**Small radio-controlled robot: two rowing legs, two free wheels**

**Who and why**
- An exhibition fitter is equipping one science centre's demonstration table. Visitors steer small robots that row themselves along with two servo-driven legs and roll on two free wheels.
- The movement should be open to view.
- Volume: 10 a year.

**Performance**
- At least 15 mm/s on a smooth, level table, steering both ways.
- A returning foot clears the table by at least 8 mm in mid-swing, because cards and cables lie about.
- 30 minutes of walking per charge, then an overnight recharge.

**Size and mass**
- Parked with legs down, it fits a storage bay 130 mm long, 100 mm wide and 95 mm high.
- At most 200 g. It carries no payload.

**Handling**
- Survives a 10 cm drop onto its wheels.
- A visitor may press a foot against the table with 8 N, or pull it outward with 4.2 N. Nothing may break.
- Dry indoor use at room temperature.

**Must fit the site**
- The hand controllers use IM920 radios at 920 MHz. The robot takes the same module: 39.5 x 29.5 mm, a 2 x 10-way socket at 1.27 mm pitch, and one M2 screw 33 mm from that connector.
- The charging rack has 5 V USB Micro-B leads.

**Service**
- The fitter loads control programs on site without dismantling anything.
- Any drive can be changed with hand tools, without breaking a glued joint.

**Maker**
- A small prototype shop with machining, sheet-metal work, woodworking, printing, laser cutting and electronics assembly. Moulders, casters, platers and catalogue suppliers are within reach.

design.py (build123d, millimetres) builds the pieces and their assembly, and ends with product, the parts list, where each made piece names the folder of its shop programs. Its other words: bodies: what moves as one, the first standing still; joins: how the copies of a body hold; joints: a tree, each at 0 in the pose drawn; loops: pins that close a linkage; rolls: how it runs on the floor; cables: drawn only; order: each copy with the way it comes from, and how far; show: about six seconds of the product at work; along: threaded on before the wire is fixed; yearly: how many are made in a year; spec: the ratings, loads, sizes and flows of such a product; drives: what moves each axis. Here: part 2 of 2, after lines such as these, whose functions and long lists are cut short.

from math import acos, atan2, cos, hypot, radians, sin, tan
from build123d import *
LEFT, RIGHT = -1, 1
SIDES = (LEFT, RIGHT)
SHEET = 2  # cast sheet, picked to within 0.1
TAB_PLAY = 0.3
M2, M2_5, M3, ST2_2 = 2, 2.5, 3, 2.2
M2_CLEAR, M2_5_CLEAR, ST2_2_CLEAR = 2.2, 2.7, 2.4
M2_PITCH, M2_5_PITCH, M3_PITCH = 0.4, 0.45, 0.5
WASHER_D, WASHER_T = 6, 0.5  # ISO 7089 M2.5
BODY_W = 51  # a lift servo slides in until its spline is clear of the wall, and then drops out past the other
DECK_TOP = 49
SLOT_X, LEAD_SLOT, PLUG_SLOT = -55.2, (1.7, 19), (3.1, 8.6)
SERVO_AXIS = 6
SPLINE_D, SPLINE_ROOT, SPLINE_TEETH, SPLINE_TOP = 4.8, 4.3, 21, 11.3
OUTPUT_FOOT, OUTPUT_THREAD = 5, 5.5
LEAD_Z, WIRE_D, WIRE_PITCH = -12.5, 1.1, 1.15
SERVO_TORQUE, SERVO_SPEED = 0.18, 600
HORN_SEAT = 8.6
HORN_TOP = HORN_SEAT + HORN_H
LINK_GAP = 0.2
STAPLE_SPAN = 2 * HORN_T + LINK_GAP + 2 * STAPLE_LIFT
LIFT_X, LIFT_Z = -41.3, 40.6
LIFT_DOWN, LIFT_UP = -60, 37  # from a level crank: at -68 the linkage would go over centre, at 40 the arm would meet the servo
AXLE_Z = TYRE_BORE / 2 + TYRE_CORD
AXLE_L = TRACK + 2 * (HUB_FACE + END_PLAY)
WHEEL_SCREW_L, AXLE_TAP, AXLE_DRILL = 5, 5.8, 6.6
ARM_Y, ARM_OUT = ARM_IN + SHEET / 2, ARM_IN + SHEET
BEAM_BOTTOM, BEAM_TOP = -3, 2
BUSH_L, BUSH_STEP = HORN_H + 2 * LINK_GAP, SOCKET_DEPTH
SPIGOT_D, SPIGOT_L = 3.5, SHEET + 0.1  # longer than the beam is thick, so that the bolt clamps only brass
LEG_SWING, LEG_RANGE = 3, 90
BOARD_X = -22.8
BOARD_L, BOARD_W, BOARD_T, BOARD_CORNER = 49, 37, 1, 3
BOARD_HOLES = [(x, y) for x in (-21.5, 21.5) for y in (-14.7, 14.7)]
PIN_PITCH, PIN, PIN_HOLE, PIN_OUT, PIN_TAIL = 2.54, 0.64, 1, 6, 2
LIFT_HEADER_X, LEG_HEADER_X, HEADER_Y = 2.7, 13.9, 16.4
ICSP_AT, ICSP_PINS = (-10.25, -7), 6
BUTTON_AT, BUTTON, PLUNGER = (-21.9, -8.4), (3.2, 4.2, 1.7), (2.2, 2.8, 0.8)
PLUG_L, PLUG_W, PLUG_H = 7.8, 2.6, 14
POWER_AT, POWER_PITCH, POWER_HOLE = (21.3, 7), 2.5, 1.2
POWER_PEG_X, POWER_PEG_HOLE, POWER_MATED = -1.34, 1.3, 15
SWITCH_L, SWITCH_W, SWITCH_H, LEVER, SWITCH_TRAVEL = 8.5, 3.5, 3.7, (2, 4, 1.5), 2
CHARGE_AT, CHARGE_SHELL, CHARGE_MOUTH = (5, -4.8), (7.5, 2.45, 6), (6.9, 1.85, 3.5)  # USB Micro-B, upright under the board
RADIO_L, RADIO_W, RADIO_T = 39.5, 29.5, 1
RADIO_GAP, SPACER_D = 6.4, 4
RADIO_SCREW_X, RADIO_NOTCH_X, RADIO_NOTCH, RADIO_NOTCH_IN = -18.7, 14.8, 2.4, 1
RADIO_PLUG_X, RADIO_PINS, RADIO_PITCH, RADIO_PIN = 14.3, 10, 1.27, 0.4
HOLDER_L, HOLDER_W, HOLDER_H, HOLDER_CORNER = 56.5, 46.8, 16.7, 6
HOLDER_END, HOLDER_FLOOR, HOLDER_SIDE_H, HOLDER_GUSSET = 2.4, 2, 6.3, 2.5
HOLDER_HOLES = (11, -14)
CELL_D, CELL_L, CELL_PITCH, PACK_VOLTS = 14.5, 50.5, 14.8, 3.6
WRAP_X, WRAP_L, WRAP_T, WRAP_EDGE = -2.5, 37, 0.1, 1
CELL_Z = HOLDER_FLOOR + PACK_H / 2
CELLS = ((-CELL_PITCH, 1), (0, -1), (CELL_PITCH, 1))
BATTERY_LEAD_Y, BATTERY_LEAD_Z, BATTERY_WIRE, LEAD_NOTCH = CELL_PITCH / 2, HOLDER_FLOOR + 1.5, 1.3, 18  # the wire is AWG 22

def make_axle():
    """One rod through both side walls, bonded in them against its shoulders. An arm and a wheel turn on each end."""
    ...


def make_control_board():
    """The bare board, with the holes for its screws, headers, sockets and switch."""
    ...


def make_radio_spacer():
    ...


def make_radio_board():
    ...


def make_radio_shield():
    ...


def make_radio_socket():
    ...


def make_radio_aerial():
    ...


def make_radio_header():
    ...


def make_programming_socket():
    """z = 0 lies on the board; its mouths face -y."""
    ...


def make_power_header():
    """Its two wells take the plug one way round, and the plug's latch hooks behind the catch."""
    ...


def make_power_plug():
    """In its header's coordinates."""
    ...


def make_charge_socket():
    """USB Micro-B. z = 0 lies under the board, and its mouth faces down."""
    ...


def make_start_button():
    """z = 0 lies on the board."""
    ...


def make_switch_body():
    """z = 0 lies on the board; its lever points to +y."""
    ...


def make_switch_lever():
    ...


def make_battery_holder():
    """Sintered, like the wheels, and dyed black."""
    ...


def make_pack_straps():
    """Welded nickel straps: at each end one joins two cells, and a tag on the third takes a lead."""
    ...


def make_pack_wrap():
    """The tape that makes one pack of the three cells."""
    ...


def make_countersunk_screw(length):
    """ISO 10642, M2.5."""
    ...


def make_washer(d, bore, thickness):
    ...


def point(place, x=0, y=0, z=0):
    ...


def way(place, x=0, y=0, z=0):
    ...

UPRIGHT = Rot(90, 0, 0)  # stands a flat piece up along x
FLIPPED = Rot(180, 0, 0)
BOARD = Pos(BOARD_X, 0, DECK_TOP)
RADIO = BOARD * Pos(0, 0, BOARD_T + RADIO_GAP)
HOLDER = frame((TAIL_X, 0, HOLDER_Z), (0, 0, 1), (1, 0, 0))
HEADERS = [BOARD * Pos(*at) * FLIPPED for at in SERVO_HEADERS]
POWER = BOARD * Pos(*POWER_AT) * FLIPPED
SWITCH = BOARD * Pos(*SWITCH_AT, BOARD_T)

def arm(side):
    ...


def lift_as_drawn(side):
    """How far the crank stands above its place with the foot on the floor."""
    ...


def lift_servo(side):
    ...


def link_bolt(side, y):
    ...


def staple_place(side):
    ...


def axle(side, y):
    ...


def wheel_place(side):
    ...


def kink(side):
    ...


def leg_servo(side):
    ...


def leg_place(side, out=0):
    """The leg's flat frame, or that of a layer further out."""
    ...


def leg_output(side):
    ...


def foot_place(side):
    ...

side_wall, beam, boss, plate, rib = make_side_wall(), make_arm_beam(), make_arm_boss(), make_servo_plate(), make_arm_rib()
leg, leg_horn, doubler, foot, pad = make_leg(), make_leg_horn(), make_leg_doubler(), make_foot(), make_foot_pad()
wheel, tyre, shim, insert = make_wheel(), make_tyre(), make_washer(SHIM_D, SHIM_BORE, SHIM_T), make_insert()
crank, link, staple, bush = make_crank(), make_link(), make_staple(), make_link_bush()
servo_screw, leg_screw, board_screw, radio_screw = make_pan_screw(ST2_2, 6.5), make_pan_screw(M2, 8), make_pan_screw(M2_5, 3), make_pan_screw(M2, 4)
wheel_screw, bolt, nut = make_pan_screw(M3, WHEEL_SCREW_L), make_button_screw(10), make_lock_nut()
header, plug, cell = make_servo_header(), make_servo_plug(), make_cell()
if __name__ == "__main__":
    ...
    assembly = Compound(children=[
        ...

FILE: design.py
        *[staple_place(side) * staple for side in SIDES],  # Staple
        *[link_bolt(side, ARM_OUT + LINK_GAP) * link for side in SIDES],  # Link
        *[link_bolt(side, ARM_OUT) * bush for side in SIDES],  # Link bush
        *[link_bolt(side, ARM_OUT - SPIGOT_L) * FLIPPED * bolt for side in SIDES],  # Link bolt
        *[link_bolt(side, ARM_OUT + BUSH_L) * nut for side in SIDES],  # Link nut
        *[arm(side) * Pos(0, side * ARM_Y, 0) * UPRIGHT * beam for side in SIDES],  # Arm beam
        *[arm(side) * Pos(0, side * (ARM_Y + y), 0) * UPRIGHT * boss for y in (-SHEET, SHEET) for side in SIDES],  # Arm boss
        *[kink(side) * UPRIGHT * plate for side in SIDES],  # Servo plate
        *[arm(side) * Location((0, side * ARM_Y, BEAM_BOTTOM - SHEET / 2), (90 - 90 * side, 0, 0)) * rib for side in SIDES],  # Arm rib
        *[leg_place(side) * leg for side in SIDES],  # Leg
        *[leg_output(side) * Pos(0, 0, HORN_SEAT) * leg_horn for side in SIDES],  # Leg horn
        *[leg_place(side, SHEET) * doubler for side in SIDES],  # Leg doubler
        *[leg_output(side) * Pos(0, 0, HORN_TOP + SHEET) * leg_screw for side in SIDES],  # Leg screw
        *[foot_place(side) * foot for side in SIDES],  # Foot
        *[foot_place(side) * Pos(0, 0, -SHEET / 2) * pad for side in SIDES],  # Foot pad
        *[wheel_place(side) * wheel for side in SIDES],  # Wheel
        *[wheel_place(side) * tyre for side in SIDES],  # Tyre
        axle(RIGHT, 0) * make_axle(),  # Axle-1
        *[axle(side, AXLE_L / 2) * wheel_screw for side in SIDES],  # Wheel screw
        *[axle(side, BODY_W / 2) * shim for side in SIDES],  # Axle washer
        BOARD * make_control_board(),  # Control board-1
        *[BOARD * Pos(x, y, BOARD_T) * board_screw for x, y in BOARD_HOLES],  # Board screw
        *[place * header for place in HEADERS],  # Servo header
        *[place * Pos(0, 0, PIN_PITCH) * plug for place in HEADERS],  # Servo plug
        POWER * make_power_header(),  # Power header-1
        POWER * make_power_plug(),  # Power plug-1
        BOARD * Pos(*CHARGE_AT) * make_charge_socket(),  # Charge socket-1
        BOARD * Pos(*ICSP_AT, BOARD_T) * make_programming_socket(),  # Programming socket-1
        BOARD * Pos(*BUTTON_AT, BOARD_T) * make_start_button(),  # Start button-1
        SWITCH * make_switch_body(),  # Switch body-1
        SWITCH * make_switch_lever(),  # Switch lever-1
        BOARD * Pos(RADIO_PLUG_X, 0, BOARD_T) * make_radio_header(),  # Radio header-1
        BOARD * Pos(RADIO_SCREW_X, 0, BOARD_T) * make_radio_spacer(),  # Radio spacer-1
        RADIO * make_radio_board(),  # Radio board-1
        RADIO * make_radio_shield(),  # Radio shield-1
        RADIO * make_radio_socket(),  # Radio socket-1
        RADIO * make_radio_aerial(),  # Radio aerial-1
        RADIO * Pos(RADIO_SCREW_X, 0, RADIO_T) * radio_screw,  # Radio screw-1
        BOARD * Pos(RADIO_SCREW_X, 0, 0) * FLIPPED * radio_screw,  # Radio screw-2
        HOLDER * make_battery_holder(),  # Battery holder-1
        *[HOLDER * Location((-end * CELL_L / 2, y, CELL_Z), (0, 90 * end, 0)) * cell for y, end in CELLS],  # Cell
        HOLDER * make_pack_straps(),  # Pack straps-1
        HOLDER * Pos(WRAP_X, 0, CELL_Z) * make_pack_wrap(),  # Pack wrap-1
        HOLDER * Pos(HOLDER_HOLES[0], 0, HOLDER_FLOOR - 0.1) * make_countersunk_screw(4),  # Holder screw-1
        HOLDER * Pos(HOLDER_HOLES[1], 0, HOLDER_FLOOR - 0.1) * make_countersunk_screw(8),  # Holder bolt-1
        HOLDER * Pos(HOLDER_HOLES[1], 0, -SHEET) * FLIPPED * make_washer(WASHER_D, M2_5_CLEAR, WASHER_T),  # Holder washer-1
        HOLDER * Pos(HOLDER_HOLES[1], 0, -SHEET - WASHER_T) * FLIPPED * nut,  # Holder nut-1
    ])


# ---------------------------------------------------------------- the product

SERVO = "hobby servo SG90 digital, micro 9 g, plastic gears, 0.18 N m, 4.8 to 6 V, 0.7 A"
RADIO_UNIT = "radio module IM920, 920 MHz, 2 to 3.6 V 40 mA, with wire aerial"
PACK_UNIT = "NiMH battery pack, three AA cells 14.5 x 50.5, welded and wrapped, with leads, 3.6 V 1900 mAh"
SWITCH_UNIT = "slide switch SPDT, 8.5 x 3.7, 2 mm travel, lever 4, right angle, 0.5 A"


def acrylic(folder):
    return {"folder": folder, "material": "acrylic", "finish": "white plastic"}


def tapped(d, pitch, start, end):
    return {"male": False, "d": d, "pitch": pitch, "from": start, "to": end}


INSERT = {"bought": "bond-in threaded insert M2.5, 3.5 x 2, knurled, with a waist", "material": "brass C360", "finish": "brass", "grams": 0.07,
          "threads": [tapped(M2_5, M2_5_PITCH, [0, 0, 0], [0, 0, -SHEET])]}
PIECES = {
    "Deck": acrylic("deck"),
    "Side wall": acrylic("side_wall"),
    "Front wall": acrylic("front_wall"),
    "Rear wall": acrylic("rear_wall"),
    "Arm beam": acrylic("arm_beam"),
    "Arm boss": acrylic("arm_boss"),
    "Servo plate": acrylic("servo_plate"),
    "Arm rib": acrylic("arm_rib"),
    "Leg": acrylic("leg"),
    "Leg doubler": acrylic("leg_doubler"),
    "Foot": acrylic("foot"),
    "Wheel": {"folder": "wheel", "material": "PA12", "finish": "white plastic"},
    "Battery holder": {"folder": "battery_holder", "material": "PA12", "finish": "black plastic"},
    "Axle": {"folder": "axle", "material": "stainless steel 303", "finish": "stainless steel",
             "threads": [tapped(M3, M3_PITCH, [0, 0, end * AXLE_L / 2], [0, 0, end * (AXLE_L / 2 - AXLE_TAP)]) for end in (-1, 1)]},
    "Link bush": {"folder": "link_bush", "material": "brass C360", "finish": "brass"},
    "Staple": {"folder": "staple", "material": "phosphor bronze", "finish": "phosphor bronze", "set": True},
    "Radio spacer": {"folder": "radio_spacer", "material": "acetal (POM)", "finish": "white plastic", "threads": [tapped(M2, M2_PITCH, [0, 0, RADIO_GAP], [0, 0, 0])]},
    "Control board": {"folder": "control_board", "material": "FR4", "finish": "#0f5a32 plastic"},
    "Servo case": {"bought": SERVO, "material": "PC", "finish": "#141c8c plastic", "grams": 8.6},
    "Servo case screws": {"bought": SERVO, "material": "zinc steel", "finish": "zinc steel", "grams": 0.05},
    "Servo output": {"bought": SERVO, "material": "acetal (POM)", "finish": "black plastic", "grams": 0.4,
                     "threads": [tapped(M2, M2_PITCH, [0, 0, SPLINE_TOP], [0, 0, SPLINE_TOP - OUTPUT_THREAD])]},  # a plain hole as sold, in which the screw forms its thread
    "Crank": {"bought": "servo horn for SG90, double arm, 21 teeth, one arm cut off", "material": "PA6", "finish": "black plastic", "grams": 0.3},  # comes with the servo and is trimmed by hand
    "Link": {"bought": "servo horn for SG90, single arm, hub drilled 4 and 4.8 and cut to 3.5 high", "material": "PA6", "finish": "black plastic", "grams": 0.25},  # comes with the servo and is drilled by hand
    "Leg horn": {"bought": "servo horn for SG90, single arm, 21 teeth, white", "material": "PA6", "finish": "white plastic", "grams": 0.25},
    "Tyre": {"bought": "O-ring JIS P46, NBR, stretched onto the rim", "material": "rubber NBR", "finish": "black rubber"},
    "Foot pad": {"bought": "FOOT 9x2", "material": "TPU", "finish": "clear"},
    "Servo screw": {"bought": "TAPPING 2.2x6.5"},
    "Leg screw": {"bought": "ISO7045 M2x8", "finish": "blackened steel"},
    "Link bolt": {"bought": "ISO7380 M2.5x10", "finish": "zinc steel"},
    "Link nut": {"bought": "ISO10511 M2.5", "finish": "blackened steel"},
    "Wheel screw": {"bought": "ISO7045 M3x5", "material": "PC", "finish": "clear"},
    "Axle washer": {"bought": "shim ring 5 x 10 x 0.5, steel, DIN 988", "material": "steel strip, cold rolled", "finish": "steel", "grams": 0.23},
    "Deck insert": INSERT,
    "Wall insert": INSERT,
    "Board screw": {"bought": "ISO7045 M2.5x3", "material": "PC", "finish": "clear"},
    "Radio screw": {"bought": "ISO7045 M2x4"},
    "Holder screw": {"bought": "ISO10642 M2.5x4", "finish": "blackened steel"},
    "Holder bolt": {"bought": "ISO10642 M2.5x8", "finish": "blackened steel"},
    "Holder washer": {"bought": "ISO7089 M2.5"},
    "Holder nut": {"bought": "ISO10511 M2.5"},
    "Servo header": {"bought": "servo header, 3 way, 2.54 mm pitch, 2 mm tails, 3 A", "material": "PBT-GF30", "finish": "black plastic", "grams": 0.18},
    "Servo plug": {"bought": "servo plug JR, 3 way, 2.54 mm pitch, 3 A", "material": "PA6", "finish": "black plastic", "grams": 0.4},
    "Power header": {"bought": "Molex Nano-Fit header 105309, 2 way, 2.5 mm pitch, keyed, 8 A", "material": "PBT-GF30", "finish": "black plastic", "grams": 0.35},
    "Power plug": {"bought": "Molex Nano-Fit plug 105307, 2 way, 2.5 mm pitch, keyed and latched, 8 A", "material": "PA6", "finish": "black plastic", "grams": 0.35},
    "Charge socket": {"bought": "USB Micro-B socket, upright, through-hole, 5 V 1.8 A", "material": "stainless steel 304", "finish": "nickel", "grams": 0.3},
    "Programming socket": {"bought": "pin socket 1x6, 2.54 mm pitch, right angle", "material": "PBT-GF30", "finish": "black plastic", "grams": 0.5},
    "Radio header": {"bought": "pin header 2x10, 1.27 mm pitch, surface mount", "material": "PBT-GF30", "finish": "black plastic", "grams": 0.3},
    "Start button": {"bought": "tactile push button 4.2 x 3.2 x 2.5, surface mount, 50 mA", "material": "PA6", "finish": "#e6dcb4 plastic", "grams": 0.05},
    "Switch body": {"bought": SWITCH_UNIT, "material": "zinc steel", "finish": "zinc steel", "grams": 0.24},
    "Switch lever": {"bought": SWITCH_UNIT, "material": "acetal (POM)", "finish": "black plastic", "grams": 0.04},
    "Radio board": {"bought": RADIO_UNIT, "material": "FR4", "finish": "#2468a8 plastic", "grams": 2.8},
    "Radio shield": {"bought": RADIO_UNIT, "material": "nickel silver", "finish": "nickel", "grams": 1.6},
    "Radio socket": {"bought": RADIO_UNIT, "material": "PBT-GF30", "finish": "black plastic", "grams": 0.3},
    "Radio aerial": {"bought": RADIO_UNIT, "material": "copper wire in pvc", "finish": "black plastic", "grams": 0.3},
    "Cell": {"bought": PACK_UNIT, "material": "steel DC01", "finish": "#e0701c plastic", "grams": 26},
    "Pack straps": {"bought": PACK_UNIT, "material": "nickel silver", "finish": "nickel", "grams": 0.33},
    "Pack wrap": {"bought": PACK_UNIT, "material": "PVC", "finish": "white plastic", "grams": 0.5},
}

X, Y, Z = Vector(1, 0, 0), Vector(0, 1, 0), Vector(0, 0, 1)
LEAD_COLOURS = ("#5a2c1e plastic", "#d0281e plastic", "#f09614 plastic")  # ground, supply, pulse


def ribbon(rows):
    """The three wires of a servo lead. A row is body, point, heading, and the way from brown to orange."""
    return [{"d": WIRE_D, "finish": colour, "through": [[body, at + across.normalized() * (k * WIRE_PITCH), heading] for body, at, heading, across in rows]}
            for k, colour in zip((-1, 0, 1), LEAD_COLOURS)]


def into_plug(side, header_x, z):
    """A lead's last bend: it comes along the side of the belly, twists, and rises into its plug under the board."""
    x, mouth = BOARD_X + header_x, DECK_TOP - PIN_PITCH - PLUG_H
    across = X * -side
    return [("body", Vector(x - 7, side * (HEADER_Y - 4), z), X + Y * (side * 0.6), Y + across * 0.6), ("body", Vector(x, side * HEADER_Y, mouth), Z, across),
            ("body", Vector(x, side * HEADER_Y, mouth + 1.8), Z, across)]


def leg_lead(side, name):
    servo, slot_x, slot_y = leg_servo(side), SLOT_X + LEAD_SLOT[0] / 2, side * 7
    up, across = way(servo, x=1), way(servo, y=1) * (1 if way(servo, y=1).Y > 0 else -1)
    return ribbon([
        (f"{name} arm", point(servo, SERVO_AXIS - 0.8, 0, LEAD_Z), up, across),
        (f"{name} arm", point(servo, SERVO_AXIS + 7, 0, LEAD_Z - 0.5), up + X * 0.15, across + Y),
        ("body", Vector(-61.5, side * 5.5, 66.5), X, Y),
        ("body", Vector(slot_x, slot_y, DECK_TOP + 6), -Z, Y),
        ("body", Vector(slot_x, slot_y, DECK_TOP), -Z, Y),
        ("body", Vector(slot_x, slot_y, 32), -Z, Y),
        ("body", Vector(-47, side * 8.5, 24), X, Y),
        ("body", Vector(-27, side * 11.5, 24), X, Y),
        *into_plug(side, LEG_HEADER_X, 24.5)])


def lift_lead(side):
    servo = lift_servo(side)
    return ribbon([
        ("body", point(servo, SERVO_AXIS - 0.8, 0, LEAD_Z), -X, Z),
        ("body", point(servo, SERVO_AXIS + 0.5, 0, LEAD_Z), -X, Z),
        ("body", Vector(-51.8, side * 6.5, LIFT_Z), Y * -side, Z),
        ("body", Vector(-47.8, side * 2.5, LIFT_Z), X, Z),
        ("body", Vector(-40, side * 3.2, 34), X + Y * (side * 0.3) - Z * 1.5, X * 0.5 + Y + Z * 0.5),
        *into_plug(side, LIFT_HEADER_X, 26.5)])


def battery_lead(side, colour):
    """From its tag on the pack, under the axle and up into the plug. The red one first runs down between two cells."""
    tag, foot = (point(HOLDER, x, side * -BATTERY_LEAD_Y, BATTERY_LEAD_Z) for x in (side * CELL_L / 2, -HOLDER_L / 2))
    plug = point(POWER, 0, side * -POWER_PITCH / 2, POWER_MATED)
    return {"d": BATTERY_WIRE, "finish": colour, "through": [
        ["body", tag, -Z], ["body", foot, -Z],
        ["body", Vector(2, (foot.Y + 2 * plug.Y) / 3, 20), Vector(-10, plug.Y - foot.Y, 0).normalized()],
        ["body", Vector(-4.6, plug.Y, AXLE_Z), Z], ["body", plug, Z], ["body", plug + Z * 1.8, Z]]}


BODIES = {"body": ["Deck-1"], "switch lever": ["Switch lever-1"]}
JOINTS = [{"name": "power switch", "type": "slide", "on": "body", "moves": "switch lever", "at": point(SWITCH, 0, SWITCH_W / 2, SWITCH_H / 2), "axis": X,
           "range": [0, SWITCH_TRAVEL], "holds_by": ["Switch lever-1", "Switch body-1"]}]
JOINS = [["Deck-1", "Front wall-1", "glue"], ["Deck-1", "Rear wall-1", "glue"],
         *[[f"{part}-1", "Control board-1", "solder"] for part in ("Power header", "Charge socket", "Programming socket", "Start button", "Switch body", "Radio header")],
         ["Power plug-1", "Power header-1", "press"], ["Radio socket-1", "Radio header-1", "press"],  # every plug holds by its sprung contacts
         *[[f"Deck insert-{n}", "Deck-1", "glue"] for n in range(1, 5)], ["Wall insert-1", "Rear wall-1", "glue"],
         *[[part, "Battery holder-1", "snap"] for part in ("Pack wrap-1", "Cell-1", "Cell-3")],  # one pack: the clips catch its outer cells through the wrap
         *[[f"Servo header-{n}", "Control board-1", "solder"] for n in range(1, 5)],
         *[[f"Servo plug-{n}", f"Servo header-{n}", "press"] for n in range(1, 5)],
         *[[f"Radio {part}-1", "Radio board-1", "solder"] for part in ("shield", "socket", "aerial")]]
LOOPS, DRIVES, CABLES, SERVO_STEPS, LIMB_STEPS = [], [], [], [], []

for n, side, name in ((1, LEFT, "left"), (2, RIGHT, "right")):
    out, plate_out = Y * side, way(leg_servo(side), z=1)
    lift_case, lift_shaft, leg_case, leg_shaft = f"Servo case-{n}", f"Servo output-{n}", f"Servo case-{n + 2}", f"Servo output-{n + 2}"
    lift_screws, leg_screws = ([f"Servo screw-{2 * k - 1}", f"Servo screw-{2 * k}"] for k in (n, n + 2))
    lift_unit, leg_unit = [lift_case, lift_shaft, f"Servo case screws-{n}"], [leg_case, leg_shaft, f"Servo case screws-{n + 2}"]
    bosses = [f"Arm boss-{n}", f"Arm boss-{n + 2}"]
    BODIES |= {
        f"{name} crank": [lift_shaft, f"Crank-{n}", f"Staple-{n}"],  # the staple is free to turn in crank and link alike
        f"{name} link": [f"Link-{n}"],
        f"{name} arm": [f"Arm beam-{n}", *bosses, f"Servo plate-{n}", f"Arm rib-{n}", leg_case, f"Servo case screws-{n + 2}", *leg_screws,
                        f"Link bolt-{n}", f"Link bush-{n}", f"Link nut-{n}"],
        f"{name} leg": [leg_shaft, f"Leg horn-{n}", f"Leg-{n}", f"Leg doubler-{n}", f"Leg screw-{n}", f"Foot-{n}", f"Foot pad-{n}"],
        f"{name} wheel": [f"Wheel-{n}", f"Tyre-{n}"]}
    JOINTS += [  # a positive lift raises the foot, a positive swing sweeps it back
        {"name": f"{name} lift", "type": "hinge", "on": "body", "moves": f"{name} crank", "at": point(lift_servo(side), 0, 0, HORN_SEAT), "axis": Y,
         "range": [LIFT_DOWN - lift_as_drawn(side), LIFT_UP - lift_as_drawn(side)]},
        {"name": f"{name} staple", "type": "hinge", "on": f"{name} crank", "moves": f"{name} link", "at": point(staple_place(side), 0, 0, STAPLE_SPAN / 2), "axis": Y},
        {"name": f"{name} arm pivot", "type": "hinge", "on": "body", "moves": f"{name} arm", "at": point(axle(side, ARM_Y)), "axis": Y},
        {"name": f"{name} swing", "type": "hinge", "on": f"{name} arm", "moves": f"{name} leg", "at": point(leg_servo(side), 0, 0, HORN_SEAT), "axis": plate_out * -side, "range": [-LEG_RANGE, LEG_RANGE]},
        {"name": f"{name} wheel", "type": "hinge", "on": "body", "moves": f"{name} wheel", "at": point(wheel_place(side)), "axis": Y}]
    LOOPS.append({"between": [f"{name} link", f"{name} arm"], "at": point(link_bolt(side, ARM_OUT + BUSH_L / 2)), "axis": Y})
    DRIVES += [{"joint": f"{name} {joint}", "by": parts, "rated": SERVO_TORQUE / 3, "peak": SERVO_TORQUE, "speed": SERVO_SPEED}  # a third of stall can be held for good
               for joint, parts in (("lift", [lift_case, lift_shaft]), ("swing", [leg_case, leg_shaft]))]
    JOINS += [*[[f"Side wall-{n}", other, "glue"] for other in ("Deck-1", "Front wall-1", "Rear wall-1", "Axle-1")],
              *[[part, other, "glue"] for part in (*bosses, f"Servo plate-{n}") for other in (f"Arm beam-{n}", f"Arm rib-{n}")],
              [f"Arm beam-{n}", f"Arm rib-{n}", "glue"], [f"Link bush-{n}", f"Arm beam-{n}", "glue"],
              [f"Leg horn-{n}", f"Leg-{n}", "glue"], [f"Leg horn-{n}", leg_shaft, "press"],
              [f"Leg doubler-{n}", f"Leg-{n}", "glue"], [f"Foot-{n}", f"Leg-{n}", "glue"], [f"Foot pad-{n}", f"Foot-{n}", "glue"],
              [f"Crank-{n}", lift_shaft, "press"], [f"Staple-{n}", f"Crank-{n}", "linked"],
              [f"Tyre-{n}", f"Wheel-{n}", "press"]]  # stretched over the lugs
    CABLES += leg_lead(side, name) + lift_lead(side)
    SERVO_STEPS += [
        {"put": lift_unit, "path": [-out * (SPLINE_TOP + TAB_PLAY), -Z * 30]},
        {"put": lift_screws, "from": out, "travel": 8}]
    LIMB_STEPS += [
        {"group": f"{name} wheel", "steps": [{"put": [f"Wheel-{n}"]}, {"put": [f"Tyre-{n}"], "from": out, "travel": 10}]},
        {"group": f"{name} arm", "steps": [
            {"put": [f"Arm beam-{n}"]},
            {"put": bosses[:1], "from": -out, "travel": 5},
            {"put": bosses[1:], "from": out, "travel": 5},
            {"put": [f"Servo plate-{n}"], "from": way(kink(side), x=-1), "travel": 8},
            {"put": [f"Arm rib-{n}"], "from": way(arm(side), z=-1), "travel": 8},
            {"put": [f"Link bush-{n}"], "from": out, "travel": 8},
            {"put": leg_unit, "from": -plate_out, "travel": 15},
            {"put": leg_screws, "from": plate_out, "travel": 8},
            {"put": [f"Link bolt-{n}"], "from": -out, "travel": 12},
            {"put": [f"Link-{n}"], "from": out, "travel": 12},
            {"put": [f"Link nut-{n}"], "from": out, "travel": 8}]},
        {"put": [f"Axle washer-{n}"], "from": out, "travel": 18},
        {"put": [f"@{name} arm"], "from": out, "travel": 45},
        {"put": [f"@{name} wheel"], "from": out, "travel": 12},
        {"put": [f"Wheel screw-{n}"], "from": out, "travel": 8},
        {"put": [f"Crank-{n}"], "from": out, "travel": 8},
        {"put": [f"Staple-{n}"], "from": out, "travel": 12},
        {"group": f"{name} leg", "steps": [
            {"put": [f"Leg-{n}"]},
            {"put": [f"Leg doubler-{n}"], "from": plate_out, "travel": 5},
            {"put": [f"Leg horn-{n}"], "from": -plate_out, "travel": 5},
            {"put": [f"Foot-{n}"], "from": way(foot_place(side), z=-1), "travel": 5},
            {"put": [f"Foot pad-{n}"], "from": way(foot_place(side), z=-1), "travel": 5}]},
        {"put": [f"@{name} leg"], "from": plate_out, "travel": 8},
        {"put": [f"Leg screw-{n}"], "from": plate_out, "travel": 8}]


STANCE = ((-25, -5), (-10, 0), (5, -0.5), (15, -2.5), (25, -9))  # swing, and the lift that keeps the foot on the floor there
STRIDE, STEP_LIFT = 32, 30


def foot_to(name, swing, lift):
    return {f"{name} swing": swing, f"{name} lift": lift - lift_as_drawn(LEFT if name == "left" else RIGHT)}


def stride(count, pushing, returning):
    """Half a gait cycle: one foot rows the robot on, while the other lifts and swings forward."""
    (first, landing), (last, _) = STANCE[0], STANCE[-1]
    rowing = [{"move": {**foot_to(pushing, swing, lift), **foot_to(returning, -swing, STEP_LIFT), "roll": STRIDE * (count + (swing - first) / (last - first))},
               "seconds": 0.25, "steady": True} for swing, lift in STANCE[1:]]
    return [*rowing, {"move": foot_to(returning, first, landing), "seconds": 0.25}]


SHOW = [{"move": foot_to("right", STANCE[0][0], STEP_LIFT), "seconds": 0.4},
        {"move": foot_to("right", *STANCE[0]), "seconds": 0.3},
        *stride(0, "right", "left"), *stride(1, "left", "right"), *stride(2, "right", "left"), *stride(3, "left", "right")]

product = {
    "name": "Leg-wheel robot",
    "yearly": 10,
    "pieces": PIECES,
    "bodies": BODIES,
    "joins": JOINS,
    "joints": JOINTS,
    "loops": LOOPS,
    "drives": DRIVES,
    # Rails: 3.6 V from the NiMH pack, 1.6 A walking and 5.4 A (at 2.9 V) with all four servos stalled, by the red and black leads to the 8 A plug J1,
    #   the resettable fuse F1 (it holds 3 A, passes a start and trips on a short circuit) and the transistor Q1; 5 V, 3 A, from the step-up converter U2,
    #   for the servos (2.8 A at most); 3 V, from the regulator U3, for the PIC U1 and the radio on J7 (50 mA; both work down to 2.3 V).
    # The slide switch SW1 lies in Q1's gate and cuts all drives. With it on, the button SW2 starts the robot; U1 keeps Q1 on,
    #   reads the pack, and lets go when that stays under 3.0 V. 5 V on J8 charges the pack overnight, with 0.25 A falling to 0.07 A.
    # Each servo (0.25 A walking, 0.7 A stalled) holds its own driver and potentiometer, and takes ground, 5 V and a 50 Hz pulse from U1 by its three-wire lead:
    #   left lift J2, left swing J3, right lift J4, right swing J5. There are no brakes, fans or outside sensors.
    # Each servo's 5 V passes its own latching cut-out, U4 to U7, of at most 0.2 ohm. It needs no program: it opens when more than 0.4 A
    #   flows for 1 s, and closes again only when Q1 has been off.
    # The servo leads are cut to the lengths drawn and crimped again. Their loops reach up through the deck, where they are plugged in before the board is screwed down.
    "cables": [*CABLES, battery_lead(LEFT, "black plastic"), battery_lead(RIGHT, "red plastic")],
    "order": [
        {"group": "deck", "steps": [{"put": ["Deck-1"]}, {"put": [f"Deck insert-{n}" for n in range(1, 5)], "from": Z, "travel": 5}]},
        {"group": "rear wall", "steps": [
            {"put": ["Rear wall-1"]},
            {"put": ["Wall insert-1"], "from": X, "travel": 5},
            {"put": ["Battery holder-1"], "from": X, "travel": 10},
            {"put": ["Holder bolt-1"], "from": X, "travel": 20},
            {"put": ["Holder washer-1"], "from": -X, "travel": 8},
            {"put": ["Holder nut-1"], "from": -X, "travel": 8}]},
        {"put": ["Side wall-1"]},
        {"put": ["Front wall-1"], "from": Y, "travel": 10},
        {"put": ["@rear wall"], "from": Y, "travel": 10},
        {"put": ["Axle-1"], "from": Y, "travel": 20},
        {"put": ["Side wall-2"], "from": Y, "travel": 25},
        {"put": ["@deck"], "from": Z, "travel": 25},
        {"put": ["Holder screw-1"], "from": X, "travel": 20},
        *SERVO_STEPS,
        *LIMB_STEPS,
        {"put": ["Cell-1", "Cell-2", "Cell-3", "Pack straps-1", "Pack wrap-1"], "from": X, "travel": 20},
        {"group": "controller", "steps": [
            {"put": ["Control board-1"]},
            {"put": ["Radio header-1", "Programming socket-1", "Start button-1"], "from": Z, "travel": 5},
            {"put": ["Switch body-1", "Switch lever-1"], "from": Z, "travel": 5},
            {"put": [*[f"Servo header-{n}" for n in range(1, 5)], "Power header-1", "Charge socket-1"], "from": -Z, "travel": 5},
            {"put": ["Radio spacer-1"], "from": Z, "travel": 8},
            {"put": ["Radio screw-2"], "from": -Z, "travel": 8},
            {"put": [*[f"Servo plug-{n}" for n in range(1, 5)], "Power plug-1"], "from": -Z, "travel": 10}]},
        {"put": ["@controller"], "from": Z, "travel": 40},
        {"put": [f"Board screw-{n}" for n in range(1, 5)], "from": Z, "travel": 8},
        {"put": ["Radio board-1", "Radio shield-1", "Radio socket-1", "Radio aerial-1"], "from": Z, "travel": 35},
        {"put": ["Radio screw-1"], "from": Z, "travel": 8}],
    "rolls": {"along": -X, "wheels": [["left wheel", "Tyre-1"], ["right wheel", "Tyre-2"]]},
    "show": SHOW,
    "spec": {
        "grams": 197,
        "size": [115, 86, 83], "volts": PACK_VOLTS, "watts": 6, "run_hours": 0.5,
        "loads": [*[{"on": f"Foot-{n}", "newtons": 8, "way": Z} for n in (1, 2)],  # pressed down by hand until a lift servo gives way
                  *[{"on": f"Foot-{n}", "newtons": 4.2, "way": Y * side} for n, side in enumerate(SIDES, 1)],
                  *[{"on": f"Wheel-{n}", "newtons": 80, "way": Z} for n in (1, 2)]]},  # dropped on its wheels from 10 cm
}
